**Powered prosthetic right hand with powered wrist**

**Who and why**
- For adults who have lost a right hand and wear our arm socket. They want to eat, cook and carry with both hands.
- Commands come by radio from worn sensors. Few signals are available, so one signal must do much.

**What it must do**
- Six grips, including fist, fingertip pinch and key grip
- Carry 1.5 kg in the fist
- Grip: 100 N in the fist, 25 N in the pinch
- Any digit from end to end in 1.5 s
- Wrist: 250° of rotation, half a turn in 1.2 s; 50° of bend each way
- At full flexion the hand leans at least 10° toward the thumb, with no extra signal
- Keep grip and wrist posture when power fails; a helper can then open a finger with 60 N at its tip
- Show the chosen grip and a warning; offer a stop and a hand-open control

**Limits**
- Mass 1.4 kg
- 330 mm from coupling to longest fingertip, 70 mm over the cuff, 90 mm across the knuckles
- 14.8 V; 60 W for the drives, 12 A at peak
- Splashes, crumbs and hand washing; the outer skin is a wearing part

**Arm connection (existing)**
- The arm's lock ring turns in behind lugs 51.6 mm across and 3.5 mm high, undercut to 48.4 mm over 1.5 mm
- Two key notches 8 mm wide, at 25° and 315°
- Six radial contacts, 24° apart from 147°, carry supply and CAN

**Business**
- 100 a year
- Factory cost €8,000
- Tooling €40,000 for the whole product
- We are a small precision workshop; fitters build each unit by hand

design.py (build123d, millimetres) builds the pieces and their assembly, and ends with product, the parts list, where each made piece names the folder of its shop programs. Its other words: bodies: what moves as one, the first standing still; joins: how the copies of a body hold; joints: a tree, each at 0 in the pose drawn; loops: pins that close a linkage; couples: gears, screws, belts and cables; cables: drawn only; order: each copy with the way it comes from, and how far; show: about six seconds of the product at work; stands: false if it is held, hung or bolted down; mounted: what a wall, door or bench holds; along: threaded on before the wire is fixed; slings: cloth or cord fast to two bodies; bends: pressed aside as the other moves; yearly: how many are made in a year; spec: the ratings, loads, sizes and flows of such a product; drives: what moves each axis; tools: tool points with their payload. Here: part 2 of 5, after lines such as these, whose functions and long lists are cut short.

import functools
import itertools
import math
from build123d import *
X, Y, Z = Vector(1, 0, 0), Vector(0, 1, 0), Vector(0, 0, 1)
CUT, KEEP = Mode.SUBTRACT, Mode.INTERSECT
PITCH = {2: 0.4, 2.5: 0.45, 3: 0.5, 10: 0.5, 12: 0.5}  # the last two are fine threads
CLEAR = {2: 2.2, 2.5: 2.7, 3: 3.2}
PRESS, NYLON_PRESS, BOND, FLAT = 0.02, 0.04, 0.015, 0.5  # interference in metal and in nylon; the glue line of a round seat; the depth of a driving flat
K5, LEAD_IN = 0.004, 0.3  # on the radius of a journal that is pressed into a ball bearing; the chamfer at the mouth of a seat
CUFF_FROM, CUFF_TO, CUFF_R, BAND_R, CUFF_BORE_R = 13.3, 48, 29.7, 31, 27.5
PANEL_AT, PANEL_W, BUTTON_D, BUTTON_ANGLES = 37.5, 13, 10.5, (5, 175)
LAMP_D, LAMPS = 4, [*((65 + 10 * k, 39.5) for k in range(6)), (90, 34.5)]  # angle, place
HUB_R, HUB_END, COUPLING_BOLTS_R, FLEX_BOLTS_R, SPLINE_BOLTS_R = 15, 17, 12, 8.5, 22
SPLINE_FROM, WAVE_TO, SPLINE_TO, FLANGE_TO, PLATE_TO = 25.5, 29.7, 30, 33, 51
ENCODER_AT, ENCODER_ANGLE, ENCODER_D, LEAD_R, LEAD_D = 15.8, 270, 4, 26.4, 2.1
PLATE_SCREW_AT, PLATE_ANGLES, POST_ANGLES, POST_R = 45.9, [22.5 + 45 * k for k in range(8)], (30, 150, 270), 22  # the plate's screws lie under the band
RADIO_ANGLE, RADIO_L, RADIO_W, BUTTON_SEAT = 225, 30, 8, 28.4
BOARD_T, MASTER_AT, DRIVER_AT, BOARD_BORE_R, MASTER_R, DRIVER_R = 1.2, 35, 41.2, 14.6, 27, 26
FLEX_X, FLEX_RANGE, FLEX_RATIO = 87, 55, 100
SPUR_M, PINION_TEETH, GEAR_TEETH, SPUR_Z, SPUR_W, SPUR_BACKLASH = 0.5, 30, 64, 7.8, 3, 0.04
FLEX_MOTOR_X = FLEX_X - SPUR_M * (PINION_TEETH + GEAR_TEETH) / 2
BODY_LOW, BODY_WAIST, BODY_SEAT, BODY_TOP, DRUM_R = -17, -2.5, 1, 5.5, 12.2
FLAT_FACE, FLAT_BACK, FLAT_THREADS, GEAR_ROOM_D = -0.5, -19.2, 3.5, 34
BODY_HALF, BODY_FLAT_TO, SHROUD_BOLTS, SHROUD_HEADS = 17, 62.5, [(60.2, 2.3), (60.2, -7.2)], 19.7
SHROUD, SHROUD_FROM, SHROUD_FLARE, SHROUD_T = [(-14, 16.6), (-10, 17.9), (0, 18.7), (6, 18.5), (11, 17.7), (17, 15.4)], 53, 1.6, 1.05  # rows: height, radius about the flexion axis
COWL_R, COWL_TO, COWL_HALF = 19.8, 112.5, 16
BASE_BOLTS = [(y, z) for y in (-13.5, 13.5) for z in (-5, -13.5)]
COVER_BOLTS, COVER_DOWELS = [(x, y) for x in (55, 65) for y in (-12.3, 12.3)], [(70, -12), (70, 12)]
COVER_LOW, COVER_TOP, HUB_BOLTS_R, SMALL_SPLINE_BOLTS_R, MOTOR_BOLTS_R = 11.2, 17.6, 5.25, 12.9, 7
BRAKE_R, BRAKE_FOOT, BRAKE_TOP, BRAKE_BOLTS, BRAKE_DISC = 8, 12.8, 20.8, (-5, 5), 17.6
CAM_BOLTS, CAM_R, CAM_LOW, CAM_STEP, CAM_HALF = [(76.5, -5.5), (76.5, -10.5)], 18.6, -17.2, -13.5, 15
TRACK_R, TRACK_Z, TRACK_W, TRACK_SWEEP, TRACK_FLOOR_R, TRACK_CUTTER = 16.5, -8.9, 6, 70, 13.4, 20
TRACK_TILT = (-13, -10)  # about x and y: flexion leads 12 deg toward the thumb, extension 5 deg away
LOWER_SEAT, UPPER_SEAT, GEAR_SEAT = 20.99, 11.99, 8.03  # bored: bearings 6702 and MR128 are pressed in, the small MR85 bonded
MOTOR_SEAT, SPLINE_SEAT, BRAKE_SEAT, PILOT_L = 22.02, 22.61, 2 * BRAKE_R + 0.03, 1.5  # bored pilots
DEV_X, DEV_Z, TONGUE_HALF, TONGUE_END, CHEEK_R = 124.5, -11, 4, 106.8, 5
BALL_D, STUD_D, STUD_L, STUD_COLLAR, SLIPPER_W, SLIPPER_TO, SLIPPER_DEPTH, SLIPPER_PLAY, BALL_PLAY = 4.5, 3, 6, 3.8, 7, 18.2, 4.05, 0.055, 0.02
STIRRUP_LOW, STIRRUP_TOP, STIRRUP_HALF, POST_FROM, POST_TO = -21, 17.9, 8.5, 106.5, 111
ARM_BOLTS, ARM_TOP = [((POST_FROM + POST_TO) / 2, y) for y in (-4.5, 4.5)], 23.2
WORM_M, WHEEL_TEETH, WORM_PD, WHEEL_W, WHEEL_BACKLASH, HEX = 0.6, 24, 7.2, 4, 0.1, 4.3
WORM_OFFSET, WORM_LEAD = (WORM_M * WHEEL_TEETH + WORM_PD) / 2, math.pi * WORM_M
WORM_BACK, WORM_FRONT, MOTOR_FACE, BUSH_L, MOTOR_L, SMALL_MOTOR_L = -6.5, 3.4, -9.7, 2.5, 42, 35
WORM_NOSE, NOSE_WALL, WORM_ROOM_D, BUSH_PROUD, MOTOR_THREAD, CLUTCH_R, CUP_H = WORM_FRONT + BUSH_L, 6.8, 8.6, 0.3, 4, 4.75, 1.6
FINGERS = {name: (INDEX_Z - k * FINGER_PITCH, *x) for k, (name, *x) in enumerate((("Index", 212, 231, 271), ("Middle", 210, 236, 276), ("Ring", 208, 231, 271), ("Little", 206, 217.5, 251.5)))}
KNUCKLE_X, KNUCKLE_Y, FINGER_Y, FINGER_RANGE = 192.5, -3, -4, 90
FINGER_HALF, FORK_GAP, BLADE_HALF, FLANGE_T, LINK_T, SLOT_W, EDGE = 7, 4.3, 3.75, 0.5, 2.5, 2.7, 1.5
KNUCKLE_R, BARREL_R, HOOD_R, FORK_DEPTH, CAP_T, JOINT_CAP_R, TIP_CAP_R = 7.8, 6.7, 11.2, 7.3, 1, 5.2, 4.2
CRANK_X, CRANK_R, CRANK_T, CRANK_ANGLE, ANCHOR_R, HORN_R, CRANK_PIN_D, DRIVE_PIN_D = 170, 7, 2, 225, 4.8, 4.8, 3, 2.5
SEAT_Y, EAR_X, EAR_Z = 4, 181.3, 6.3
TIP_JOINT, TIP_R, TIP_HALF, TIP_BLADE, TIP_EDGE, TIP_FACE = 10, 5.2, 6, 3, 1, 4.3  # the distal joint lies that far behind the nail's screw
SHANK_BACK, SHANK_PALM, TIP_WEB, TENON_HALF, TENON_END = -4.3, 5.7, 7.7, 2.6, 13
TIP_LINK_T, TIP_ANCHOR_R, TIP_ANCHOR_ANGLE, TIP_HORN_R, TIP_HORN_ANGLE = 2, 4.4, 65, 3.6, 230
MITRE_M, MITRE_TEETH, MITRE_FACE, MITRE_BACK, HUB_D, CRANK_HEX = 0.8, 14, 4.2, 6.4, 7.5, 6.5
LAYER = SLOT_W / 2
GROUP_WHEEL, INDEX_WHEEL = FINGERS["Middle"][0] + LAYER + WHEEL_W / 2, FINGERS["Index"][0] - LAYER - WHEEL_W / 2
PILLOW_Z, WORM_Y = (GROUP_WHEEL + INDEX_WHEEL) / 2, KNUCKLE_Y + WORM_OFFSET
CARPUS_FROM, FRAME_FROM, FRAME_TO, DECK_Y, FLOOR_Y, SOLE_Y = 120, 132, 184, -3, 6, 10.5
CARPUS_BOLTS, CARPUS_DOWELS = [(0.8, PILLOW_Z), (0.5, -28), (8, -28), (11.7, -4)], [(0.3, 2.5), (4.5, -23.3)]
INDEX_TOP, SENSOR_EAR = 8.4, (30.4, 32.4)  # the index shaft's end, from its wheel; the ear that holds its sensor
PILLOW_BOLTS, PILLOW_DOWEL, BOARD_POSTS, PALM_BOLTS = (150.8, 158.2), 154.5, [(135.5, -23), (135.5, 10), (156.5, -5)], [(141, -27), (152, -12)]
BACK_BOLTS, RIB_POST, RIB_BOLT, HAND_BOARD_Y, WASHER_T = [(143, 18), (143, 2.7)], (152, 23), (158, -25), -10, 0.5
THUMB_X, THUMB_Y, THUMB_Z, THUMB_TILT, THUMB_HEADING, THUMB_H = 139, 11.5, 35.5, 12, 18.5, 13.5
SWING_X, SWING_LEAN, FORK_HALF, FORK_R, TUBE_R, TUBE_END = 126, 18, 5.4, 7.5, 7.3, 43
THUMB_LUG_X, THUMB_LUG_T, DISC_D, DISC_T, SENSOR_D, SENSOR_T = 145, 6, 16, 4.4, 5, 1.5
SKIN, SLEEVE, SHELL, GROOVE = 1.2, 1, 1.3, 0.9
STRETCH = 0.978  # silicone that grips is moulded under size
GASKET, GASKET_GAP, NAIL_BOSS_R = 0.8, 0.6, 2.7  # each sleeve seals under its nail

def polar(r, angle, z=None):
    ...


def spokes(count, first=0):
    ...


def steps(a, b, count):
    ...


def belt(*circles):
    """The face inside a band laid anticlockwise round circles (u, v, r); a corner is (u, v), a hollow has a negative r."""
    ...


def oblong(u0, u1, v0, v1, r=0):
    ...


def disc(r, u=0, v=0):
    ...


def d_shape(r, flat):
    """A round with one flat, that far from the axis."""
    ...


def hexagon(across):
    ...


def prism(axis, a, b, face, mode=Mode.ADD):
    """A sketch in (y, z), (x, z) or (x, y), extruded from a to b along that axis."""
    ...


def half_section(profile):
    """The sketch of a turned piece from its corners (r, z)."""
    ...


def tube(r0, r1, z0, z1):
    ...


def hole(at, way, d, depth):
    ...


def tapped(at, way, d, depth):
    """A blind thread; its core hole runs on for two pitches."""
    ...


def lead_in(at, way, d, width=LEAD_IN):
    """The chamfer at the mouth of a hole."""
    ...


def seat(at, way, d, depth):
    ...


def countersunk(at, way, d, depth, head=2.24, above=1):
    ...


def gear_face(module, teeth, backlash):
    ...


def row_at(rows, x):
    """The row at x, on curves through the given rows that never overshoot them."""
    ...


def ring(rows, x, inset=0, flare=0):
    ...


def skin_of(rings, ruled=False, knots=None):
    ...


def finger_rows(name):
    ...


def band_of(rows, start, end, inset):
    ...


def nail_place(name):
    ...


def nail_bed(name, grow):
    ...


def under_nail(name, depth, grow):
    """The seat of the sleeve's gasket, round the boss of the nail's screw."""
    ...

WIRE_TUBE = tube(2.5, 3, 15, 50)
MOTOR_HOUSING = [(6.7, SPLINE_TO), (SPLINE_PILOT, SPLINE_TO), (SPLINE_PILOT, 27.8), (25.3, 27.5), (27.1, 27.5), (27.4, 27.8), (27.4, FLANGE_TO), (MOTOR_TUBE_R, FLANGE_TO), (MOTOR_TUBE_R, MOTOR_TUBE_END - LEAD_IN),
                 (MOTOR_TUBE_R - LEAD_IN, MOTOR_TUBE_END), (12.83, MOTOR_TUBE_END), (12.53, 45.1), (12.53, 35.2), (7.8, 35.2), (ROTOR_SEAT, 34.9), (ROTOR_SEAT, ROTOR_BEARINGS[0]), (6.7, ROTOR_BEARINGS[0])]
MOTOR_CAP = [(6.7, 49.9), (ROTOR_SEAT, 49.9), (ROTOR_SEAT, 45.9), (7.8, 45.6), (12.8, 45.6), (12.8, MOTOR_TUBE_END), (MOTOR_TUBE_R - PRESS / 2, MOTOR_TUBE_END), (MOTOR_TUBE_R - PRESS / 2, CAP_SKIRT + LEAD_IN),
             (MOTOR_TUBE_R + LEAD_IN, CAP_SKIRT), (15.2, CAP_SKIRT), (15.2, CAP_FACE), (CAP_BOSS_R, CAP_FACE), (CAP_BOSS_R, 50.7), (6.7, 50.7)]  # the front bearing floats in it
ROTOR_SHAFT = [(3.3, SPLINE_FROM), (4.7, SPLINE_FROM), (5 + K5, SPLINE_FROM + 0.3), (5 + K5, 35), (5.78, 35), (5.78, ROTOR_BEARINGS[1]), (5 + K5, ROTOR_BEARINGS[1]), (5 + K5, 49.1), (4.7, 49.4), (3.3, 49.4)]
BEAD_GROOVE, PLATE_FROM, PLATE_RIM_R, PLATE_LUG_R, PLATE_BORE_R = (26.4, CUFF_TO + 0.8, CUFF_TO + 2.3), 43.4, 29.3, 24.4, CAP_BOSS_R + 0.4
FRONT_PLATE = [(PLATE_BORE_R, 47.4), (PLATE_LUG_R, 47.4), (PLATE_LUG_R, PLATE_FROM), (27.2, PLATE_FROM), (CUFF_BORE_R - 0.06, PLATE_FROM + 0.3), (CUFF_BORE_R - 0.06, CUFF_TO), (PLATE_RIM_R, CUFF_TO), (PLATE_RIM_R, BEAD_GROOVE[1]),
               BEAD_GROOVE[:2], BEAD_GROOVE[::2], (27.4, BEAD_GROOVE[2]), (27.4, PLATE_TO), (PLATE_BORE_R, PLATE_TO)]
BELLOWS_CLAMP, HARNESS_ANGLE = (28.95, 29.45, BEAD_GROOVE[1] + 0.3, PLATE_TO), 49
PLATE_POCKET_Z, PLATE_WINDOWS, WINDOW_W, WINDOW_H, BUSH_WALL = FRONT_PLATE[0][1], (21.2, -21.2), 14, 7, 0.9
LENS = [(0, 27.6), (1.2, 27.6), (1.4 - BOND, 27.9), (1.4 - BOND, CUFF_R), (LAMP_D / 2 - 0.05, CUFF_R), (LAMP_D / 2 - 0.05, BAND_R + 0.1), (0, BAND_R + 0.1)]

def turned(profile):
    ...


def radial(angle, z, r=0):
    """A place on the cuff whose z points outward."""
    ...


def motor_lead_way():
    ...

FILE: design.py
def make_motor_housing():
    with BuildPart() as part:
        revolve(half_section(MOTOR_HOUSING), Axis.Z)
        for angle in spokes(6):
            countersunk(polar(SPLINE_BOLTS_R, angle, FLANGE_TO), -Z, 3, 3)
        for angle in POST_ANGLES:
            hole(polar(POST_R, angle, FLANGE_TO), -Z, 2, 3)
        prism("z", 27, FLANGE_TO, oblong(24.4, 29, -1.75, 1.75, 1.7).rotate(Axis.Z, ENCODER_ANGLE), CUT)  # encoder lead
        motor_lead_way()
    return part.part


def make_motor_cap():
    with BuildPart() as part:
        revolve(half_section(MOTOR_CAP), Axis.Z)
        motor_lead_way()
    return part.part


def make_rotor_shaft():
    with BuildPart() as part:
        revolve(half_section(ROTOR_SHAFT), Axis.Z)
        prism("z", SPLINE_FROM, WAVE_TO, oblong(5 - FLAT, 6, -4, 4), CUT)
    return part.part


def make_wire_tube():
    """Keeps the harness off the spinning shaft; the six wires twist along its length."""
    return turned(WIRE_TUBE)


def window(inset=0):
    return oblong(inset - WINDOW_W / 2, WINDOW_W / 2 - inset, inset - WINDOW_H / 2, WINDOW_H / 2 - inset, 3.2 - inset)


def make_cable_bush():
    """Lines a window of the front plate."""
    with BuildPart() as part:
        prism("z", 0, PLATE_TO - PLATE_POCKET_Z, window(0.15).cut(window(0.15 + BUSH_WALL)))
    return part.part


def make_front_plate():
    """Its rim lies on the cuff's end; it goes on over the harness, which is already soldered to the wrist board."""
    with BuildPart() as part:
        revolve(half_section(FRONT_PLATE), Axis.Z)
        with BuildSketch(Plane.XY.offset(PLATE_FROM)):
            Circle(26)
            for angle in PLATE_ANGLES:
                add(oblong(PLATE_LUG_R - 1, 28, -2.2, 2.2).rotate(Axis.Z, angle), mode=CUT)
        extrude(amount=PLATE_POCKET_Z - PLATE_FROM, mode=CUT)
        for z in PLATE_WINDOWS:
            prism("z", PLATE_FROM, PLATE_TO, window().moved(Pos(0, z)), CUT)
        prism("z", PLATE_FROM, PLATE_TO, oblong(0, 24, -3.4, 3.4, 3.1).rotate(Axis.Z, HARNESS_ANGLE), CUT)
        for y, z in BASE_BOLTS:
            countersunk((y, z, PLATE_POCKET_Z), Z, 3, 4)
        for angle in PLATE_ANGLES:
            hole(polar(CUFF_BORE_R, angle, PLATE_SCREW_AT), polar(-1, angle, 0), 2, 4.5)
    return part.part


def panel_room(grow=0):
    """The display strip: an arc over the thumb side with a round end at each button."""
    first, last = BUTTON_ANGLES
    half = PANEL_W / 2 + grow
    arc = Solid.revolve(half_section(tube(20, 35, PANEL_AT - half, PANEL_AT + half)), last - first, Axis.Z).rotate(Axis.Z, first)
    return arc.fuse(*(Solid.make_cylinder(half, 15).moved(radial(a, PANEL_AT, 20)) for a in BUTTON_ANGLES))


BAND = [(CUFF_R * STRETCH, CUFF_FROM), (BAND_R - 0.5, CUFF_FROM), (BAND_R, CUFF_FROM + 0.8), (BAND_R, CUFF_TO - 0.6), (BAND_R - 0.6, CUFF_TO), (CUFF_R * STRETCH, CUFF_TO)]


def make_band():
    with BuildPart() as part:
        revolve(half_section(BAND), Axis.Z)
        add(panel_room(0.25), mode=CUT)
    return part.part


def make_display_panel():
    with BuildPart() as part:
        revolve(half_section(tube(CUFF_R + 0.03, BAND_R + 0.1, CUFF_FROM, CUFF_TO)), Axis.Z)
        add(panel_room(), mode=KEEP)
        for angle in BUTTON_ANGLES:
            hole(polar(BAND_R + 1, angle, PANEL_AT), polar(-1, angle, 0), BUTTON_D + 0.3, 5)
        for angle, z in LAMPS:
            hole(polar(BAND_R + 1, angle, z), polar(-1, angle, 0), LAMP_D, 4)
    return part.part


# Its rim is bonded on the seat, under the panel; its tip closes the switch after 0.45, and its underside lands on the seat after 0.5
BUTTON = [(0, CUFF_BORE_R), (1.1, CUFF_BORE_R), (1.1, BUTTON_SEAT + 0.5), (4.8, BUTTON_SEAT + 0.5), (4.8, BUTTON_SEAT), (5.95, BUTTON_SEAT), (5.95, 29.05), (BUTTON_D / 2, 29.05), (BUTTON_D / 2, 30.9),
          (BUTTON_D / 2 - 0.6, 31.3), (0, 31.3)]


def make_button():
    return turned(BUTTON)


def make_lens():
    return turned(LENS)


PLUG_R, LINK_ANGLE, MASTER_PLUGS = 20, 340, {"link": 128, "encoder": 295}
WRIST_PLUGS = {"CAN": 8, "bus": 102, "gear cover": 130, "wrist flexion Hall": 217, "wrist flexion phases": 246, "wrist rotation phases": 309, "wrist rotation Hall": 342}
WRIST_LANDS, LAND_RADII = {"return": HARNESS_ANGLE - 6.5, "supply": HARNESS_ANGLE + 6.5, "hand": 84}, (17, 21.6)  # pairs of holes for soldered wires


def round_board(r):
    with BuildPart() as part:
        with BuildSketch():
            Circle(r)
            Circle(BOARD_BORE_R, mode=CUT)
            with Locations(*[polar(POST_R, a) for a in POST_ANGLES]):
                Circle(CLEAR[2] / 2, mode=CUT)
            with Locations(polar(r, ENCODER_ANGLE)):
                Circle(r - 24.6, mode=CUT)  # leads
        extrude(amount=BOARD_T)
    return part.part


def make_master_board():
    return round_board(MASTER_R)


def make_wrist_board():
    return round_board(DRIVER_R)


# ---- Wrist flexion and deviation

SMALL_SPLINE_ANGLES = (50, 130, 230, 310)


def make_wrist_body():
    with BuildPart() as part:
        prism("z", BODY_LOW, BODY_WAIST, belt((PLATE_TO, -BODY_HALF), (BODY_FLAT_TO, -BODY_HALF), (66.8, -DRUM_R - 3.1, -3.1), (FLEX_X, 0, DRUM_R), (66.8, DRUM_R + 3.1, -3.1), (BODY_FLAT_TO, BODY_HALF), (PLATE_TO, BODY_HALF)))
        prism("z", BODY_WAIST, BODY_TOP, belt((PLATE_TO, -BODY_HALF), (BODY_FLAT_TO, -BODY_HALF), (66.5, -CAM_HALF), (FLEX_X, 0, CAM_HALF), (66.5, CAM_HALF), (BODY_FLAT_TO, BODY_HALF), (PLATE_TO, BODY_HALF)))
        prism("z", BODY_SEAT, BODY_TOP, disc(15.5, FLEX_X), CUT)  # circular spline
        prism("z", BODY_SEAT, BODY_TOP, oblong(FLEX_X - 7, FLEX_X + 20, -20, 20), CUT)
        hole((FLEX_X, 0, BODY_TOP), -Z, 21.6, BODY_TOP + 12.3)
        hole((FLEX_X, 0, BODY_LOW), Z, 19.2, 6)
        seat((FLEX_X, 0, BODY_SEAT), -Z, SPLINE_SEAT, PILOT_L + 0.2)
        seat((FLEX_X, 0, BODY_LOW), Z, LOWER_SEAT, 4)
        seat((FLEX_MOTOR_X, 0, BODY_LOW), Z, MOTOR_SEAT, FLAT_FACE - BODY_LOW)
        for x, y in COVER_DOWELS:
            seat((x, y, BODY_TOP), -Z, 2.5 - PRESS, 4.6)
        hole((FLEX_MOTOR_X, 0, BODY_TOP), -Z, 8, 9)
        for angle in spokes(3, 60):
            at = polar(MOTOR_BOLTS_R, angle, BODY_TOP) + X * FLEX_MOTOR_X
            hole(at, -Z, 4, 4)
            hole(at, -Z, CLEAR[2], 9)
        for angle in SMALL_SPLINE_ANGLES:
            tapped(polar(SMALL_SPLINE_BOLTS_R, angle, BODY_SEAT) + X * FLEX_X, -Z, 2, 4.2)
        for x, y in COVER_BOLTS:
            tapped((x, y, BODY_TOP), -Z, 2.5, 5)
        for y, z in BASE_BOLTS:
            tapped((PLATE_TO, y, z), X, 3, 5.2)
        for x, z in CAM_BOLTS:
            for side in (-1, 1):
                tapped((x, side * DRUM_R, z), Y * -side, 2, 4)
        for x, z in SHROUD_BOLTS:
            for side in (-1, 1):
                if z < FLAT_FACE:  # right through, into the motor's seat
                    hole((x, side * BODY_HALF, z), Y * -side, 2.5, 8)
                else:
                    tapped((x, side * BODY_HALF, z), Y * -side, 2.5, 4)
        prism("z", -2.3, BODY_TOP, oblong(PLATE_TO - 2, PLATE_TO + 3.6, -2.5, 8, 1.6), CUT)  # harness
    return part.part


def gear_cover_outline(grow=0):
    return belt((55, -12, 3 + grow), (66, -12, 3 + grow), (FLEX_X, 0, 8 + grow), (66, 12, 3 + grow), (55, 12, 3 + grow))


def make_gear_cover():
    with BuildPart() as part:
        prism("z", BODY_TOP, COVER_TOP, gear_cover_outline())
        prism("z", BODY_TOP, COVER_LOW + 1.3, belt((66, -12, 3), (70, -12, 3), (70, 12, 3), (66, 12, 3)))  # round the dowels
        prism("z", BODY_TOP, COVER_LOW, oblong(45, FLEX_X, -9, 9), CUT)  # pinion
        hole((FLEX_X, 0, BODY_TOP), Z, GEAR_ROOM_D, COVER_LOW - BODY_TOP)  # input gear
        prism("z", COVER_TOP, COVER_TOP + 0.4, disc(4.5, FLEX_X))
        prism("z", COVER_TOP, COVER_TOP + 3.9, disc(4 + K5, FLEX_X))  # bearing MR128
        chamfer(part.edges().group_by(Axis.Z)[-1], LEAD_IN)
        prism("z", BODY_TOP, COVER_TOP, oblong(46, PLATE_TO + 3.6, -2.5, 9.7, 3.2), CUT)  # harness
        seat((FLEX_MOTOR_X, 0, COVER_TOP), -Z, BRAKE_SEAT, COVER_TOP - BRAKE_FOOT)
        hole((FLEX_MOTOR_X, 0, COVER_LOW), Z, 3.5, 2)
        for y in BRAKE_BOLTS:
            countersunk((FLEX_MOTOR_X, y, COVER_LOW), Z, 2, 2)
        for x, y in COVER_DOWELS:
            seat((x, y, BODY_TOP), Z, 2.51, 4.7)
        seat((FLEX_X, 0, COVER_LOW), Z, GEAR_SEAT, 4.1)
        hole((FLEX_X, 0, COVER_LOW), Z, 6.6, 4.4)
        hole((FLEX_X, 0, COVER_TOP + 3.9), -Z, 5.1, 1.6)  # angle sensor
        prism("z", COVER_TOP - 1.2, COVER_TOP + 4, oblong(74, FLEX_X, -1.1, 1.1, 1), CUT)  # its lead
        for x, y in COVER_BOLTS:
            hole((x, y, COVER_TOP), -Z, CLEAR[2.5], 13)
    return part.part


MOTOR_SHAFT_R, PINION_TURN = 1.5, 180 / PINION_TEETH
PINION = tube(0, SPUR_M * (PINION_TEETH + 2) / 2, 0, SPUR_W)
JOURNAL_R, GEAR_JOURNALS = 2.5 + K5, ((-6.5, -2.5), (3.5, 7.5))  # ground: the wave generator's seat; bearings MR85
INPUT_GEAR = [(0, -6.5), (2.2, -6.5), (JOURNAL_R, -6.2), (JOURNAL_R, -2.5), (3.5, -2.5), (3.5, 0), (SPUR_M * (GEAR_TEETH + 2) / 2, 0), (SPUR_M * (GEAR_TEETH + 2) / 2, SPUR_W), (3, SPUR_W), (3, 3.5),
              (JOURNAL_R, 3.5), (JOURNAL_R, 7.2), (2.2, 7.5), (0, 7.5)]
OUTPUT_HUB = [(0, -19), (2.18, -19), (2.48, -18.7), (2.48, -17.5), (7.2, -17.5), (7.5 + K5, -17.2), (7.5 + K5, -13), (8.3, -13), (8.3, -12), (2.48, -12), (2.48, -10.5), (2.18, -10.2), (0, -10.2)]


def pinion_bore():
    return d_shape(MOTOR_SHAFT_R + BOND, MOTOR_SHAFT_R - FLAT + BOND)


def make_pinion():
    with BuildPart() as part:
        extrude(gear_face(SPUR_M, PINION_TEETH, SPUR_BACKLASH), SPUR_W, dir=Z)
        prism("z", 0, SPUR_W, pinion_bore(), CUT)
    return part.part


def make_input_gear():
    with BuildPart() as part:
        revolve(half_section([(min(r, 10), z) for r, z in INPUT_GEAR]), Axis.Z)
        extrude(gear_face(SPUR_M, GEAR_TEETH, SPUR_BACKLASH), SPUR_W, dir=Z)
        prism("z", *GEAR_JOURNALS[0], oblong(2.5 - FLAT, 3, -3, 3), CUT)
    return part.part


def make_output_hub():
    with BuildPart() as part:
        revolve(half_section(OUTPUT_HUB), Axis.Z)
        for angle in spokes(6):  # by turns for the stirrup and the flexspline
            hole(polar(HUB_BOLTS_R, angle, -12), -Z, 2.5, 6)
    return part.part


TRACK = Pos(FLEX_X + TRACK_R, 0, TRACK_Z) * Rot(*TRACK_TILT, 0) * Pos(-TRACK_R, 0, 0)
BALL_AT = Plane((FLEX_X + TRACK_R, 0, TRACK_Z), z_dir=X).location
BALL_R, NECK_R, STUD_STEP = (BALL_D - BALL_PLAY) / 2, (STUD_D + PRESS) / 2, TONGUE_END - FLEX_X - TRACK_R
STUD = [(NECK_R, STUD_STEP - 0.8), (STUD_COLLAR / 2, STUD_STEP - 0.4), (STUD_COLLAR / 2, STUD_STEP), (NECK_R, STUD_STEP), (NECK_R, STUD_STEP + STUD_L - LEAD_IN), (NECK_R - LEAD_IN, STUD_STEP + STUD_L), (0, STUD_STEP + STUD_L)]


def make_deviation_cam():
    """A flat track, tilted two ways. The slipper runs in it 21 from the hand's pivot: 1.5 kg in the fist puts 52 N and 2 MPa on a flank."""
    with BuildPart() as part:
        prism("z", CAM_LOW, BODY_WAIST, disc(CAM_R, FLEX_X))
        prism("z", CAM_LOW, BODY_WAIST, oblong(FLEX_X + 3, FLEX_X + 20, -CAM_HALF, CAM_HALF), KEEP)
        prism("z", CAM_STEP, BODY_WAIST, oblong(73.5, FLEX_X + 3, -CAM_HALF, CAM_HALF))
        prism("z", CAM_LOW, BODY_WAIST, belt((70, -DRUM_R), (FLEX_X, 0, DRUM_R), (70, DRUM_R)), CUT)
        prism("z", CAM_LOW, CAM_STEP - 0.7, oblong(FLEX_X, FLEX_X + 8.5, 0, CAM_HALF), CUT)  # the track runs out here
        for angle in SMALL_SPLINE_ANGLES[::3]:  # tips of the spline's screws
            hole(polar(SMALL_SPLINE_BOLTS_R - 0.3, angle, BODY_WAIST) + X * FLEX_X, -Z, 3.4, 0.6)
        with BuildSketch(Plane(TRACK * Pos(0, 0, -TRACK_W / 2))):
            SlotArc(Edge.make_circle(TRACK_FLOOR_R + TRACK_CUTTER / 2, start_angle=-TRACK_SWEEP, end_angle=TRACK_SWEEP), TRACK_CUTTER)
        extrude(amount=TRACK_W, dir=Plane(TRACK).z_dir, mode=CUT)
        for x, z in CAM_BOLTS:
            hole((x, -CAM_HALF, z), Y, CLEAR[2], 2 * CAM_HALF)
    return part.part


def make_slipper():
    """It lies on the track's flanks and floor. The hand's ball slides 0.6 and leans up to 22 deg in its bore, whose bottom keeps it in the track."""
    half = TRACK_W / 2 - SLIPPER_PLAY
    with BuildPart() as part:
        prism("z", -half, half, oblong(TRACK_FLOOR_R - 1, SLIPPER_TO, -SLIPPER_W / 2, SLIPPER_W / 2, 0.5))
        prism("z", -half, half, disc(TRACK_FLOOR_R + 0.05), CUT)
        seat((SLIPPER_TO, 0, 0), -X, BALL_D, SLIPPER_DEPTH)
    return part.part


def make_cam_ball():
    with BuildPart() as part:
        Sphere(BALL_R)
        revolve(half_section([(0, 0), (NECK_R, 0), *STUD]), Axis.Z)
    return part.part

def make_stirrup():
    """The output arm: its two cheeks reach into the carpus, and carry the deviation pivot."""
    with BuildPart() as part:
        prism("y", -STIRRUP_HALF, STIRRUP_HALF, belt((FLEX_X - 9, STIRRUP_LOW), (POST_TO, STIRRUP_LOW + 4, 4), (DEV_X - 4, DEV_Z - CHEEK_R - 4, -4), (DEV_X, DEV_Z, CHEEK_R), (POST_TO + 5, DEV_Z + CHEEK_R + 5, -5),
                                                    (POST_TO, STIRRUP_TOP), (POST_FROM, STIRRUP_TOP), (POST_FROM - 1.6, -15.9, -1.6), (FLEX_X - 9, -17.5)))
        prism("z", STIRRUP_LOW, 20, belt((FLEX_X, 0, STIRRUP_HALF), (135, -STIRRUP_HALF), (135, STIRRUP_HALF)), KEEP)
        prism("x", 100, 135, oblong(-TONGUE_HALF - 0.05, TONGUE_HALF + 0.05, -17.5, 3, 3.1), CUT)
        prism("x", POST_TO - 0.5, 135, oblong(-TONGUE_HALF - 0.05, TONGUE_HALF + 0.05, -30, 0), CUT)
        seat((DEV_X, STIRRUP_HALF, DEV_Z), -Y, 4.02, 20)
        seat((FLEX_X, 0, -17.5), -Z, 5, 1.6)
        for angle in spokes(3):
            countersunk(polar(HUB_BOLTS_R, angle, STIRRUP_LOW) + X * FLEX_X, Z, 2.5, 4)
        for x, y in ARM_BOLTS:
            tapped((x, y, STIRRUP_TOP), -Z, 2.5, 4.5)
    return part.part


def make_upper_arm():
    with BuildPart() as part:
        prism("z", STIRRUP_TOP, ARM_TOP, belt((FLEX_X, 0, 7.7), (POST_TO - 2, -5.7, 2), (POST_TO - 2, 5.7, 2)))
        prism("z", STIRRUP_TOP + 2.5, 24, oblong(POST_FROM - 2, POST_TO + 1, -9, 9), CUT)
        seat((FLEX_X, 0, STIRRUP_TOP), Z, UPPER_SEAT, 3.6)
        hole((FLEX_X, 0, STIRRUP_TOP), Z, 10.6, 3.9)
        hole((FLEX_X, 0, STIRRUP_TOP), Z, 2.05, 6)  # magnet
        for x, y in ARM_BOLTS:
            hole((x, y, STIRRUP_TOP), Z, CLEAR[2.5], 3)
    return part.part


def shroud_form(inset, top):
    sections = [(z, row_at(SHROUD, z)[0] - inset) for z in steps(SHROUD[0][0] - inset, top, 10)]
    return Solid.make_loft([belt((SHROUD_FROM - inset, -r - SHROUD_FLARE), (FLEX_X, 0, r), (SHROUD_FROM - inset, r + SHROUD_FLARE)).outer_wire().moved(Pos(0, 0, z)) for z, r in sections])


def make_back_shroud():
    """Half of the wrist's rounded case: it keeps the bellows off the gears, and is open below its nose for the cam's track."""
    top = SHROUD[-1][0]
    with BuildPart() as part:
        add(shroud_form(0, top))
        add(shroud_form(SHROUD_T, top - SHROUD_T), mode=CUT)
        for x, z in SHROUD_BOLTS:
            prism("y", -SHROUD_HEADS, -BODY_HALF, disc(3.3, x, z))
        prism("y", -30, -0.15, belt((PLATE_TO, -20), (FLEX_X + 5, -20), (FLEX_X + 5, BODY_WAIST + 0.3), (110, BODY_WAIST + 0.3), (110, 20), (PLATE_TO, 20)), KEEP)
        prism("z", BODY_LOW, BODY_TOP, oblong(PLATE_TO, 65, -BODY_HALF, 0), CUT)
        prism("z", BODY_TOP, top + 1, gear_cover_outline(0.3), CUT)
        for x, z in CAM_BOLTS:
            hole((x, -CAM_HALF, z), -Y, 4.2, 2.15)
        for x, z in SHROUD_BOLTS:
            countersunk((x, -SHROUD_HEADS, z), Y, 2.5, 4, head=1.9)
    return part.part


def make_palm_shroud():
    with BuildPart() as part:
        add(make_back_shroud())
        mirror(about=Plane.XZ, mode=Mode.REPLACE)
    return part.part


def make_wrist_cowl():
    """One on each side of the stirrup; it swings round the shrouds' nose, and carries their line on into the palm."""
    rows = [(x, STIRRUP_HALF - high, STIRRUP_HALF + high, -COWL_HALF, COWL_HALF, 3.5, 3.5, 0) for x, high in ((98, 8), (106, 7), (COWL_TO, 4.5))]
    with BuildPart() as part:
        add(band_of(rows, rows[0][0], COWL_TO, 0))
        prism("z", -20, 20, belt((FLEX_X + 13.5, STIRRUP_HALF + 0.05), (COWL_TO + 1, STIRRUP_HALF + 0.05), (COWL_TO + 1, 30), (FLEX_X + 13.5 + 3, 30)), KEEP)
        prism("z", -20, 20, disc(COWL_R, FLEX_X), CUT)
    return part.part


# ---- Worm stage

WORM_ROOT, WORM_TIP = WORM_PD / 2 - 1.25 * WORM_M, WORM_PD / 2 + WORM_M
WORM = [(0, MOTOR_FACE + 0.1), (2.18, MOTOR_FACE + 0.1), (2.48, MOTOR_FACE + 0.4), (2.48, WORM_BACK), (WORM_TIP, WORM_BACK), (WORM_TIP, WORM_FRONT), (1.98, WORM_FRONT), (1.98, WORM_NOSE - 0.4),
        (0.7, WORM_NOSE), (0, WORM_NOSE)]
WORM_GAP, TANG_W = 0.4, 1.5  # the thread's floor; the motor's tang
CLUTCH = [(HEX / 2, 0.35 - WHEEL_W / 2), (2.5, -WHEEL_W / 2), (CLUTCH_R + PRESS / 2, -WHEEL_W / 2), (CLUTCH_R + PRESS / 2, WHEEL_W / 2 - LEAD_IN), (CLUTCH_R - LEAD_IN, WHEEL_W / 2), (2.5, WHEEL_W / 2), (HEX / 2, WHEEL_W / 2 - 0.35)]
SMALL_BUSH = [(2, 0), (2.98, 0), (2.98, BUSH_L - 0.3), (2.68, BUSH_L), (2, BUSH_L)]
THRUST_BUSH = [(2.5, 0), (4.7, 0), (4.7, 3 * PITCH[12]), (WORM_ROOM_D / 2 - BOND, 3 * PITCH[12]), (WORM_ROOM_D / 2 - BOND, 2.8), (4, 3.1), (2.5, 3.1)]  # the motor clamps its flange, a pitch before its thread ends
MAGNET_R = 1.025
MAGNET_CUP = [(0, -0.9), (0.8, -0.9), (1, -0.7), (1, 0), (1.9, 0), (1.9, CUP_H), (MAGNET_R, CUP_H), (MAGNET_R, CUP_H - 1), (0, CUP_H - 1)]


def tang_slot():
    prism("z", MOTOR_FACE, MOTOR_FACE + 2.7, oblong(-3, 3, -TANG_W / 2 - 0.05, TANG_W / 2 + 0.05), CUT)


def make_worm():
    """Cut to the data of the bought wheel: right hand, one start, case-hardened and polished; its lead angle of 4.8 deg locks it."""
    top = WORM_GAP / 2 + (WORM_TIP + 0.1 - WORM_ROOT) * math.tan(math.radians(20))
    gap = half_section([(WORM_ROOT, -WORM_GAP / 2), (WORM_TIP + 0.1, -top), (WORM_TIP + 0.1, top), (WORM_ROOT, WORM_GAP / 2)])
    one_turn = Solid.sweep(gap, Wire([Edge.make_helix(WORM_LEAD, WORM_LEAD, WORM_PD / 2)]), is_frenet=True)
    with BuildPart() as part:
        revolve(half_section(WORM).rotate(Axis.Z, 50), Axis.Z)
        for k in range(-4, 3):
            add(one_turn.moved(Pos(0, 0, k * WORM_LEAD)), mode=CUT)
        tang_slot()
    return part.part


def make_clutch_hub():
    """Matched to its wheel, in which it slips at 4.5 Nm: a digit gives way to a blow, and a dead hand can be prised open with 45 N at a fingertip."""
    with BuildPart() as part:
        revolve(half_section(CLUTCH), Axis.Z)
        prism("z", -WHEEL_W, WHEEL_W, hexagon(HEX), CUT)
    return part.part


def make_magnet_cup():
    """Stands the sensor's magnet off the steel shaft."""
    return turned(MAGNET_CUP)


def make_small_bush():
    return turned(SMALL_BUSH)


def make_thrust_bush():
    return turned(THRUST_BUSH)


def worm_bores(place, motor_d, reach):
    """The motor's bore and thread, and seats for both bushes, stepping down toward the worm's nose."""
    plane = Plane(place)
    for d, end in ((motor_d + 0.1, MOTOR_FACE - MOTOR_THREAD), (WORM_ROOM_D, WORM_FRONT + 0.1 + BUSH_PROUD), (6, WORM_FRONT + 0.1 + BUSH_L)):
        hole(plane.origin + plane.z_dir * end, -plane.z_dir, d, reach + end)
    tapped(plane.origin + plane.z_dir * (MOTOR_FACE - MOTOR_THREAD), plane.z_dir, motor_d, MOTOR_THREAD + PITCH[motor_d])


# Each stage stands in its wheel's frame: the wheel on z, the worm along -y, at +x
def stage(origin, toward_worm, nose):
    return Plane(origin, x_dir=toward_worm, z_dir=Vector(nose).cross(Vector(toward_worm))).location


WORM_IN_STAGE = Pos(WORM_OFFSET, 0, 0) * Plane((0, 0, 0), x_dir=-X, z_dir=-Y).location
THUMB_BASE = Pos(THUMB_X, THUMB_Y, THUMB_Z) * Rot(THUMB_TILT, 0, 0)
THUMB_BODY = THUMB_BASE * Pos(0, 0, THUMB_H) * Rot(0, 0, THUMB_HEADING)
SWING_NOSE, SWING_OUT = Vector(0, *polar(1, 90 - SWING_LEAN)), Vector(0, *polar(1, 180 - SWING_LEAN))
STAGES = {"index": stage((CRANK_X, KNUCKLE_Y, INDEX_WHEEL), Y, X), "grip": stage((CRANK_X, KNUCKLE_Y, GROUP_WHEEL), Y, X),
          "thumb swing": stage((SWING_X, THUMB_Y, THUMB_Z), SWING_OUT, SWING_NOSE), "thumb flexion": THUMB_BODY * stage((0, 0, 0), Y, -X)}
WORMS = {name: place * WORM_IN_STAGE for name, place in STAGES.items()}


# ---- Palm

def beside_swing(along, out):
    """A point (y, z) beside the thumb's swing worm."""
    p = WORMS["thumb swing"].position + SWING_NOSE * along + SWING_OUT * out
    return p.Y, p.Z


def make_carpus():
    """The hand's root: it takes the wrist's pivot, the cam's ball and the thumb's swing drive."""
    low, high = DEV_Z - 6, DEV_Z + 6
    with BuildPart() as part:
        prism("x", CARPUS_FROM, FRAME_FROM, belt((0, -28, TONGUE_HALF), (8, -28, 3.2), (11, -16, 4), (15, 27), (THUMB_Y, THUMB_Z, 5), beside_swing(NOSE_WALL, -3.1), beside_swing(NOSE_WALL, 3.4), beside_swing(3, 5.5),
                                                 beside_swing(-9, 6.2), beside_swing(-24, 6.2), beside_swing(-24, -2.1), (*beside_swing(-27.1, -2.2), -3.1), (-TONGUE_HALF, 5)))
        prism("y", -20, 20, belt((CARPUS_FROM - 1, 38.8), (CARPUS_FROM + 3, 47.5), (CARPUS_FROM - 1, 47.5)), CUT)
        prism("y", -20, 20, oblong(SWING_X + 3.5, 135, 36, 50), CUT)  # the thumb's root swings past
        prism("y", -TONGUE_HALF, TONGUE_HALF, belt((TONGUE_END, TRACK_Z + 3.2), (TONGUE_END, TRACK_Z - 3.2), (CARPUS_FROM - 3.1, low - 3.1, -3.1), (CARPUS_FROM, low - 3.2),
                                                   (CARPUS_FROM + 1, DEV_Z), (CARPUS_FROM, high + 3.2), (CARPUS_FROM - 3.1, high + 3.1, -3.1)))
        for side in (-1, 1):  # leads the tongue in between the stirrup's cheeks
            prism("z", -20, 0, belt(*[(TONGUE_END - 1, side * 2.9), (TONGUE_END + 10, side * TONGUE_HALF), (TONGUE_END - 1, side * TONGUE_HALF)][::side]), CUT)
        prism("x", CARPUS_FROM, FRAME_FROM, oblong(TONGUE_HALF, STIRRUP_HALF + 0.2, low - 2.5, high + 2.5, 1.6), CUT)
        seat((DEV_X, -TONGUE_HALF, DEV_Z), Y, 4 - PRESS, 20)
        hole((TONGUE_END, 0, TRACK_Z), X, STUD_D, STUD_L + 1)
        hole((FRAME_FROM, THUMB_Y, THUMB_Z), -X, 16.4, FRAME_FROM - SWING_X + WHEEL_W / 2 + 0.2)
        hole((CARPUS_FROM, THUMB_Y, THUMB_Z), X, 4.4, 5)
        hole((SWING_X - WHEEL_W / 2 - 0.1 - BUSH_L, THUMB_Y, THUMB_Z), X, 6, 5)
        worm_bores(WORMS["thumb swing"], 10, 28)
        prism("x", CARPUS_FROM, FRAME_FROM, belt((WORM_Y, GROUP_WHEEL, 6.3), (16, GROUP_WHEEL - 6.3), (16, INDEX_WHEEL + 6.3), (WORM_Y, INDEX_WHEEL, 6.3), (WORM_Y - 3, PILLOW_Z)), CUT)  # finger motors
        for y, z in CARPUS_BOLTS:
            hole((CARPUS_FROM, y, z), X, CLEAR[2.5], 12)
        for y, z in CARPUS_DOWELS:
            seat((FRAME_FROM, y, z), -X, 2.51, 4.7)
    return part.part


def make_palm_frame():
    """Carries both finger motors, the four knuckles, the board and the shells."""
    back, front = CRANK_X + WORM_BACK - 0.1, CRANK_X + WORM_FRONT + 0.1 + BUSH_PROUD
    with BuildPart() as part:
        prism("y", FLOOR_Y, SOLE_Y, belt((FRAME_FROM, -32), (160, -36), (176, -36), (FRAME_TO, -36), (FRAME_TO, 27.5), (FRAME_FROM, 27.5)))
        prism("y", SEAT_Y, SOLE_Y, belt((176.5, -43.2), (FRAME_TO, -43.2), (FRAME_TO, 31.7), (176.5, 31.7), (front, 27.5), (back, 27.5), (back, 2), (176.5, 2)))
        prism("y", DECK_Y, 14.6, oblong(FRAME_FROM, 160.8, 0.3, 27.5))  # motor block
        prism("y", 1.3, 14.6, oblong(160.8, 162.4, 0.3, 27.5))
        prism("y", 2.3, 13.2, oblong(160.8, back, 2, 25.5))
        prism("y", 2.3, SOLE_Y, oblong(160.8, back, 2, 27.5))
        prism("y", SEAT_Y, 11.7, oblong(front, 178, 3.3, 24.2))
        prism("y", DECK_Y, SOLE_Y, oblong(FRAME_FROM, 139.5, -32, 0.3))  # rear rib
        prism("y", SOLE_Y, 14.6, oblong(FRAME_FROM, 139.5, -7, 0.3))
        prism("y", 2.3, 9, oblong(back + 3.2, 177.5, 27, SENSOR_EAR[1]))
        prism("y", KNUCKLE_Y - 4, 2.3, oblong(back + 3.2, CRANK_X + 4, *SENSOR_EAR))
        hole((CRANK_X, KNUCKLE_Y, SENSOR_EAR[0]), Z, SENSOR_D + 0.1, 3)
        prism("y", KNUCKLE_Y - 4, KNUCKLE_Y - 2, oblong(CRANK_X - 0.8, CRANK_X + 0.8, *SENSOR_EAR), CUT)  # the sensor's lead
        for x, z in (BOARD_POSTS[2], RIB_BOLT):
            prism("y", DECK_Y, FLOOR_Y, disc(2.6, x, z))
        prism("y", DECK_Y, FLOOR_Y, oblong(153.9, 159.1, BOARD_POSTS[2][1], 0.3))
        prism("x", THUMB_LUG_X, THUMB_LUG_X + THUMB_LUG_T, belt((1.7, 27), (14.6, 27), (THUMB_Y, THUMB_Z, 5), (1.8, 30.6, -3.1), (1.7, 27.5)))
        prism("y", 8, 12, oblong(170, 190, -45, -38), CUT)
        prism("y", 9, 12, oblong(170, 190, 28.3, 33), CUT)
        prism("y", 0, 15, oblong(back, front, 2.6, 24.9, 1.6), CUT)  # worms
        prism("y", 0, 15, oblong(163, 173, -31, -3, 3.1), CUT)
        for name in ("index", "grip"):
            worm_bores(WORMS[name], 12, CRANK_X - FRAME_FROM)
            lead_in((FRAME_FROM, WORM_Y, WORMS[name].position.Z), X, 12.1)
            hole((FRAME_TO, WORM_Y, WORMS[name].position.Z), -X, 2.5, 8)  # thrust screw
        hole((THUMB_LUG_X, THUMB_Y, THUMB_Z), X, 6, BUSH_L)
        hole((THUMB_LUG_X, THUMB_Y, THUMB_Z), X, 4.4, THUMB_LUG_T)
        hole((THUMB_LUG_X + THUMB_LUG_T, THUMB_Y, THUMB_Z), -X, SENSOR_D + 0.1, SENSOR_T + 0.15)
        for y, z in CARPUS_DOWELS:
            seat((FRAME_FROM, y, z), X, 2.5 - PRESS, 4.6)
        for y, z in CARPUS_BOLTS:
            tapped((FRAME_FROM, y, z), X, 2.5, 4.7)
        seat((PILLOW_DOWEL, DECK_Y, PILLOW_Z), Y, 2 - PRESS, 4.2)
        for z, *_ in FINGERS.values():
            seat((EAR_X, SEAT_Y, z), Y, 2 - PRESS, 7)
            for side in (-1, 1):
                hole((EAR_X, SEAT_Y, z + side * EAR_Z), Y, 2, 7)
        for x, z in BACK_BOLTS:
            tapped((x, DECK_Y, z), Y, 2.5, 3.7)
        for x in PILLOW_BOLTS:
            tapped((x, DECK_Y, PILLOW_Z), Y, 2.5, 4.2)
        for x, z in BOARD_POSTS:
            tapped((x, DECK_Y, z), Y, 2, 4.1)
        hole((RIB_BOLT[0], DECK_Y, RIB_BOLT[1]), Y, CLEAR[2], SOLE_Y - DECK_Y)
        for x, z in PALM_BOLTS:
            hole((x, FLOOR_Y, z), Y, 2, 5)
    return part.part


def make_pillow_block():
    """Between the two worm wheels: a bush for each shaft, and the grip's angle sensor."""
    low, high = GROUP_WHEEL + WHEEL_W / 2 + 0.1, INDEX_WHEEL - WHEEL_W / 2 - 0.1
    with BuildPart() as part:
        prism("z", low, high, belt((148, DECK_Y - 4.5), (163, DECK_Y - 4.5), (CRANK_X, KNUCKLE_Y, 5.8), (162, DECK_Y), (148, DECK_Y)))
        hole((CRANK_X, KNUCKLE_Y, low), Z, SENSOR_D + 0.1, high - low)
        for z, way in ((low, Z), (high, -Z)):
            seat((CRANK_X, KNUCKLE_Y, z), way, 6, BUSH_L)
        hole((CRANK_X, KNUCKLE_Y, PILLOW_Z), -Y, 3, 7)  # lead
        seat((PILLOW_DOWEL, DECK_Y, PILLOW_Z), -Y, 2.01, 5)
        for x in PILLOW_BOLTS:
            hole((x, DECK_Y, PILLOW_Z), -Y, CLEAR[2.5], 5)
    return part.part


HAND_BOARD = (132.5, 160.5, -33, 14)  # x from, to; z from, to
HAND_BOARD_CUTS = [(*BACK_BOLTS[1], 3.7), (*RIB_BOLT, 3.6)]
HAND_BOARD_STEP = (147.5, 10.5)
HAND_PLUGS = {**{f"{name} {what}": (x, z) for name, z in (("thumb swing", -29.5), ("grip", -17), ("index", -11), ("thumb flexion", -5)) for what, x in (("phases", 136.4), ("Hall", 144.3))},
              "force": (151.6, -29.5), "bus": (136.1, 2.5), "supply": (153.6, 5), "thumb swing angle": (150.8, -23.2), "grip angle": (152.2, -17), "index angle": (152.2, -11), "thumb flexion angle": (142.9, -23.2)}


def hand_board_outline():
    x0, x1, z0, z1 = HAND_BOARD
    (step_x, step_z), (bolt_x, bolt_z, r) = HAND_BOARD_STEP, HAND_BOARD_CUTS[1]
    outline = belt((x0 + 1, z0 + 1, 1), (x1 - 1, z0 + 1, 1), (x1 - 1, step_z - 1, 1), (step_x + 1.5, step_z + 1.5, -1.5), (step_x - 1, z1 - 1, 1), (x0 + 1, z1 - 1, 1))
    return outline.cut(oblong(bolt_x - r, x1 + r, z0 - r, bolt_z + r, r - 0.1), disc(HAND_BOARD_CUTS[0][2], *HAND_BOARD_CUTS[0][:2]))


def make_hand_board():
    with BuildPart() as part:
        with BuildSketch():
            add(hand_board_outline())
            with Locations(*BOARD_POSTS):
                Circle(CLEAR[2] / 2, mode=CUT)
        extrude(amount=BOARD_T)
    return part.part


# ---- Differential and cranks

SPIDER = [(2.48, -4.15), (3, -4.15), (3, -3.5), (4.1, -2.4), (4.1, 2.4), (3, 3.5), (3, 4.15), (2.48, 4.15)]
HEX_R, WHEEL_SEAT = 2.48, MITRE_BACK + CRANK_T + SLOT_W
UPPER_SHAFT = [(0, -8), (1, -8), (1.23, -7.7), (1.23, -4.15), *SPIDER[1:], (HEX_R, WHEEL_SEAT + WHEEL_W), (1.98, WHEEL_SEAT + WHEEL_W), (1.98, 17.4), (1.68, 17.7), (MAGNET_R, 17.7), (MAGNET_R, 16.7), (0, 16.7)]
LOWER_SHAFT = [(0, -11), (2.18, -11), (2.48, -10.7), *SPIDER, (HEX_R, 15.3), (1.25, 15.3), (1.25, 11), (0, 11)]
INDEX_SHAFT = [(0, -4.4), (1.68, -4.4), (1.98, -4.1), (1.98, -2), (HEX_R, -2), (HEX_R, 4.7), (HUB_D / 2, 4.7), (HUB_D / 2, 6.7), (4.5, 6.7), (4.5, INDEX_TOP), (MAGNET_R, INDEX_TOP), (MAGNET_R, INDEX_TOP - 1), (0, INDEX_TOP - 1)]
CLIP_AT = MITRE_BACK + 0.05
CROSS_PIN = [(0, -7.2), (1.9, -7.2), (1.9, -CLIP_AT), (1.23, -CLIP_AT), (1.23, CLIP_AT), (0.95, CLIP_AT), (0.95, CLIP_AT + 0.6), (1.23, CLIP_AT + 0.6), (1.23, 7.6), (1.03, 7.8), (0, 7.8)]


def hex_flats(z0, z1, r=3.3):
    prism("z", z0, z1, disc(r).cut(hexagon(HEX + PRESS)), CUT)


def make_upper_shaft():
    """Turned by the worm wheel; its planets share the torque between the middle finger and the lower shaft."""
    with BuildPart() as part:
        revolve(half_section(UPPER_SHAFT), Axis.Z)
        hex_flats(WHEEL_SEAT, WHEEL_SEAT + WHEEL_W)
        hole((-5, 0, 0), X, 2.5, 10)
    return part.part


def make_lower_shaft():
    """Its planets share the torque between the ring and little fingers."""
    with BuildPart() as part:
        revolve(half_section(LOWER_SHAFT), Axis.Z)
        hex_flats(WHEEL_SEAT, 16)
        hole((-5, 0, 0), X, 2.5, 10)
    return part.part


def make_index_shaft():
    with BuildPart() as part:
        revolve(half_section(INDEX_SHAFT), Axis.Z)
        hex_flats(-WHEEL_W / 2, WHEEL_W / 2)
        prism("z", 4.7, 6.7, disc(4).cut(hexagon(CRANK_HEX - 0.03)), CUT)
    return part.part


def make_cross_pin():
    return turned(CROSS_PIN)


def make_inner_crank():
    """In one piece with its pin, which takes 600 N at the ends of the stroke."""
    with BuildPart() as part:
        prism("z", 0, CRANK_T, belt((0, 0, 5.3), (*polar(CRANK_R, CRANK_ANGLE), 2.3)))
        prism("z", CRANK_T, CRANK_T + LAYER + LINK_T / 2, disc(CRANK_PIN_D / 2 - 0.025, *polar(CRANK_R, CRANK_ANGLE)))
        prism("z", 0, CRANK_T, hexagon(CRANK_HEX), CUT)
    return part.part


def make_outer_crank():
    with BuildPart() as part:
        add(make_inner_crank())
        mirror(about=Plane.XY.offset(CRANK_T / 2), mode=Mode.REPLACE)
    return part.part


LINK_L, LINK_EYE = KNUCKLE_X - CRANK_X, 2.3


def make_drive_link():
    """Bowed round the eye of the knuckle, which stops it 2.5 deg past open and 4 past closed; the knuckle's slot guides it sideways."""
    with BuildPart() as part:
        prism("z", 0, LINK_T, belt((0, 0, LINK_EYE), (5, 1.5, 4.7), (LINK_L, 0, LINK_EYE), (4.95, 4.95, -4.7)))
        hole((0, 0, 0), Z, CRANK_PIN_D, LINK_T)
        hole((LINK_L, 0, 0), Z, DRIVE_PIN_D + 0.03, LINK_T)
    return part.part


# ---- Fingers; each piece is built round its own pivot

ANCHOR, HORN = polar(ANCHOR_R, 135, 0), polar(HORN_R, 215, 0)
BUSH_SEAT_D, FLANGE_TO_Z = 4.5, BLADE_HALF + FLANGE_T
FINGER_BUSH = [(1.515, LAYER + 0.05), (2, LAYER + 0.05), ((BUSH_SEAT_D + PRESS) / 2, LAYER + 0.3), ((BUSH_SEAT_D + PRESS) / 2, BLADE_HALF), (3.3, BLADE_HALF), (3.3, BLADE_HALF + 0.15), (2.8, FLANGE_TO_Z),
               (1.8, FLANGE_TO_Z), (1.515, FLANGE_TO_Z - LEAD_IN)]  # its bevelled flange leads the blade into the fork
TIP_ANCHOR, TIP_HORN, TIP_SLOT_W = polar(TIP_ANCHOR_R, TIP_ANCHOR_ANGLE, 0), polar(TIP_HORN_R, TIP_HORN_ANGLE, 0), TIP_LINK_T + 0.3
JOINT_CAP, TIP_CAP = ([(1.5 + BOND, 0), (r, 0), (r, 0.35), (r - 1.8, CAP_T), (1.5 + BOND, CAP_T)] for r in (JOINT_CAP_R, TIP_CAP_R))


def joint_of(name):
    """The middle joint, from the knuckle."""
    return Vector(FINGERS[name][2] - KNUCKLE_X, FINGER_Y - KNUCKLE_Y, 0)


def make_knuckle():
    """An eye for the crank's shaft, two ears and a dowel for the frame, and a slotted blade for the finger."""
    foot, sole, end, ears = 178.8 - KNUCKLE_X, SEAT_Y - KNUCKLE_Y, FRAME_TO - KNUCKLE_X, EAR_X - KNUCKLE_X
    with BuildPart() as part:
        prism("z", -LINK_T / 2, LINK_T / 2, belt((-LINK_L, 0, 4.4), (-LINK_L + 4.5, -2.3), (foot, -2.3), (foot, 4.4)))
        prism("z", -BLADE_HALF, BLADE_HALF, belt((foot, -2.3), (-6, -2.3), (0, 0, 5.6), (ANCHOR.X, ANCHOR.Y, 2.8), (end, sole), (foot, sole)))
        prism("z", -EAR_Z - 1.9, EAR_Z + 1.9, oblong(foot, end, sole - 3.5, sole))
        prism("z", -SLOT_W / 2, SLOT_W / 2, oblong(-6.6, 7, -7, 8), CUT)
        hole((-LINK_L, 0, -2), Z, 5, 4)
        hole((0, 0, -5), Z, BUSH_SEAT_D, 10)
        hole(ANCHOR - Z * 5, Z, 2 - PRESS, 10)
        seat((ears, sole, 0), -Y, 2.01, 10)
        for side in (-1, 1):
            hole((ears, sole, side * EAR_Z), -Y, CLEAR[2], 4)
    return part.part


def make_proximal(name):
    """A full segment with a fork at each end; the coupling link lies in a slit that opens to the palm."""
    joint, horn = joint_of(name), polar(CRANK_R, CRANK_ANGLE)
    with BuildPart() as part:
        prism("z", -FINGER_HALF, FINGER_HALF, belt((*horn, 3.4), (joint.X, joint.Y, BARREL_R), (9.5, 11.7, -6), (0, 0, KNUCKLE_R)))
        fillet([e for f in part.faces().filter_by(Axis.Z) for e in f.edges()], EDGE)
        for x0, x1 in ((-10, FORK_DEPTH), (joint.X - FORK_DEPTH, 60)):
            prism("z", -FORK_GAP, FORK_GAP, oblong(x0, x1, -10, 10), CUT)
        prism("z", -LAYER - 0.2, LAYER + 0.2, oblong(0, joint.X, -6.4, 10), CUT)
        for at, d in (((0, 0, 0), 3), (joint, 3), ((*horn, 0), DRIVE_PIN_D)):
            seat(Vector(at) + Z * FINGER_HALF, -Z, d - PRESS, 16)
        hole(joint + TIP_ANCHOR + Z * FINGER_HALF, -Z, 2 - PRESS, 16)
    return part.part


def coupling_span(name):
    return joint_of(name) + HORN - ANCHOR


def make_coupling_link(name):
    """Crosses the finger, bowed round both joint pins, so that the middle joint turns 36 deg at 42 deg of the knuckle, and 88 at 90; a full grip puts 330 N on it."""
    length = coupling_span(name).length
    with BuildPart() as part:
        prism("z", 0, LINK_T, belt((0, 0, 2.1), (4.3, -3.4, -3), (length, 0, 2.1), (length - 4, 3.9, -3), (3.5, 0, 2.6)))
        for x in (0, length):
            hole((x, 0, 0), Z, 2.03, LINK_T)
    return part.part


def middle_length(name):
    return FINGERS[name][3] - TIP_JOINT - FINGERS[name][2]


def tip_fork(length, grow=0):
    return belt((length - TIP_WEB + 1.5, -1.8, 1.5 + grow), (length, 0, TIP_R + grow), (length - TIP_WEB + 1.5, 1.8, 1.5 + grow))


def make_finger_yoke(name):
    """The bone of the middle segment: the middle joint's barrel with both bushes, a slotted shank, and the distal joint's fork. The tip link's pin swings in its arc."""
    length = middle_length(name)
    with BuildPart() as part:
        prism("z", -TIP_HALF, TIP_HALF, tip_fork(length))
        fillet([e for f in part.faces().filter_by(Axis.Z) for e in f.edges()], TIP_EDGE)
        prism("z", -BLADE_HALF, BLADE_HALF, belt((HORN.X, HORN.Y, 2.3), (0, 0, BARREL_R)))
        prism("z", -BLADE_HALF, BLADE_HALF, oblong(0, length - TIP_R - 0.4, SHANK_BACK, SHANK_PALM))
        prism("z", -TIP_BLADE - 0.1, TIP_BLADE + 0.1, oblong(length - TIP_R - 0.4, length + 9, -9, 9), CUT)
        prism("z", -LAYER, LAYER, belt((-9, -9), (-0.8, -9), (-0.8, -4), (4.5, -4), (4.5, -9), (length, -9), (length, 4.2), (8.5, 4.2), (8.5, 9), (-9, 9)), CUT)
        with BuildSketch():
            SlotArc(Edge.make_circle(TIP_ANCHOR_R, start_angle=TIP_ANCHOR_ANGLE - 94, end_angle=TIP_ANCHOR_ANGLE + 4), 2.3)
        extrude(amount=5, both=True, mode=CUT)
        hole((0, 0, -5), Z, BUSH_SEAT_D, 10)
        seat(HORN + Z * BLADE_HALF, -Z, 2 - PRESS, 10)
        seat((length, 0, TIP_HALF), -Z, 3 - PRESS, 14)
    return part.part


def tip_span(name):
    return X * middle_length(name) + TIP_HORN - TIP_ANCHOR


def make_tip_link(name):
    """Crosses the middle segment, from the proximal one to the fingertip: the distal joint turns 39 deg at 36 deg of the middle joint, and 54 at most; a full grip puts 130 N on it."""
    length = tip_span(name).length
    with BuildPart() as part:
        prism("z", 0, TIP_LINK_T, belt((0, 0, 1.8), (2.7, -4.25, -3), (length - 2.7, -4.25, -3), (length, 0, 1.8), (length - 2.7, 4.25, -3), (2.7, 4.25, -3)))
        for x in (0, length):
            hole((x, 0, 0), Z, 2.03, TIP_LINK_T)
    return part.part


def make_phalanx(name):
    """The waisted shell of the middle segment, bonded over its bone from the back."""
    z, _, joint, _ = FINGERS[name]
    length = middle_length(name)
    form = skin_of([ring(finger_rows(name), x, SLEEVE + 0.15 + 0.65 * math.sin(math.pi * k / 8) ** 2) for k, x in enumerate(steps(joint + 4, joint + length - 3.5, 8))])
    with BuildPart() as part:
        add(form.moved(Pos(-joint, -FINGER_Y, -z)))
        prism("z", -BLADE_HALF - 0.1, BLADE_HALF + 0.1, oblong(0, length, SHANK_BACK - 0.1, 12), CUT)
        prism("z", -LAYER, LAYER, oblong(length / 2, length, SHANK_BACK - 0.9, 0), CUT)  # the tip link's way
        prism("z", -10, 10, belt((0, 0, BARREL_R + 0.3), (BARREL_R + 1.1, 12), (0, 12)), CUT)
        prism("z", -10, 10, belt((length - TIP_WEB + 1.5, -1.8, 1.7), (length, 0, TIP_R + 0.2), (length + 5, 12), (length - TIP_WEB - 0.2, 12)), CUT)
        for side in (-1, 1):
            prism("y", -10, 0, belt(*[(length - TIP_WEB - 1.5, side * 8), (length - 3.5, side * 3.2), (length, side * 3.2), (length, side * 8)][::side]), CUT)
    return part.part


def tenon(play=0):
    return oblong(0, TENON_END + play, -TENON_HALF - play, TENON_HALF + play, 1)


def nail_on_tip():
    return Plane(Pos(TIP_JOINT - FINGERS["Middle"][3], -FINGER_Y, -FINGERS["Middle"][0]) * nail_place("Middle"))


def make_tip_yoke():
    """The distal joint's barrel, slotted for the tip link; the nail's screw holds the fingertip on its tenon."""
    nail = nail_on_tip()
    with BuildPart() as part:
        prism("z", -TIP_BLADE, TIP_BLADE, belt((TIP_HORN.X, TIP_HORN.Y, 2), (0, 0, TIP_R)))
        prism("z", -TIP_BLADE, TIP_BLADE, tenon())
        prism("z", -TIP_SLOT_W / 2, TIP_SLOT_W / 2, oblong(-9, 2, -9, 9), CUT)
        hole((0, 0, -5), Z, 3.03, 10)
        hole(TIP_HORN - Z * 5, Z, 2 - PRESS, 10)
        hole(nail.origin, -nail.z_dir, 2.5, 10)
    return part.part


def make_joint_cap():
    return turned(JOINT_CAP)


def make_tip_cap():
    return turned(TIP_CAP)


def make_finger_bush():
    return turned(FINGER_BUSH)

def nail_seat(name, shift, d, depth):
    plane = Plane(shift * nail_place(name))
    add(nail_bed(name, 0.2).moved(shift), mode=CUT)
    add(under_nail(name, GASKET_GAP, 0.1).moved(shift), mode=CUT)
    hole(plane.origin, -plane.z_dir, d, depth)
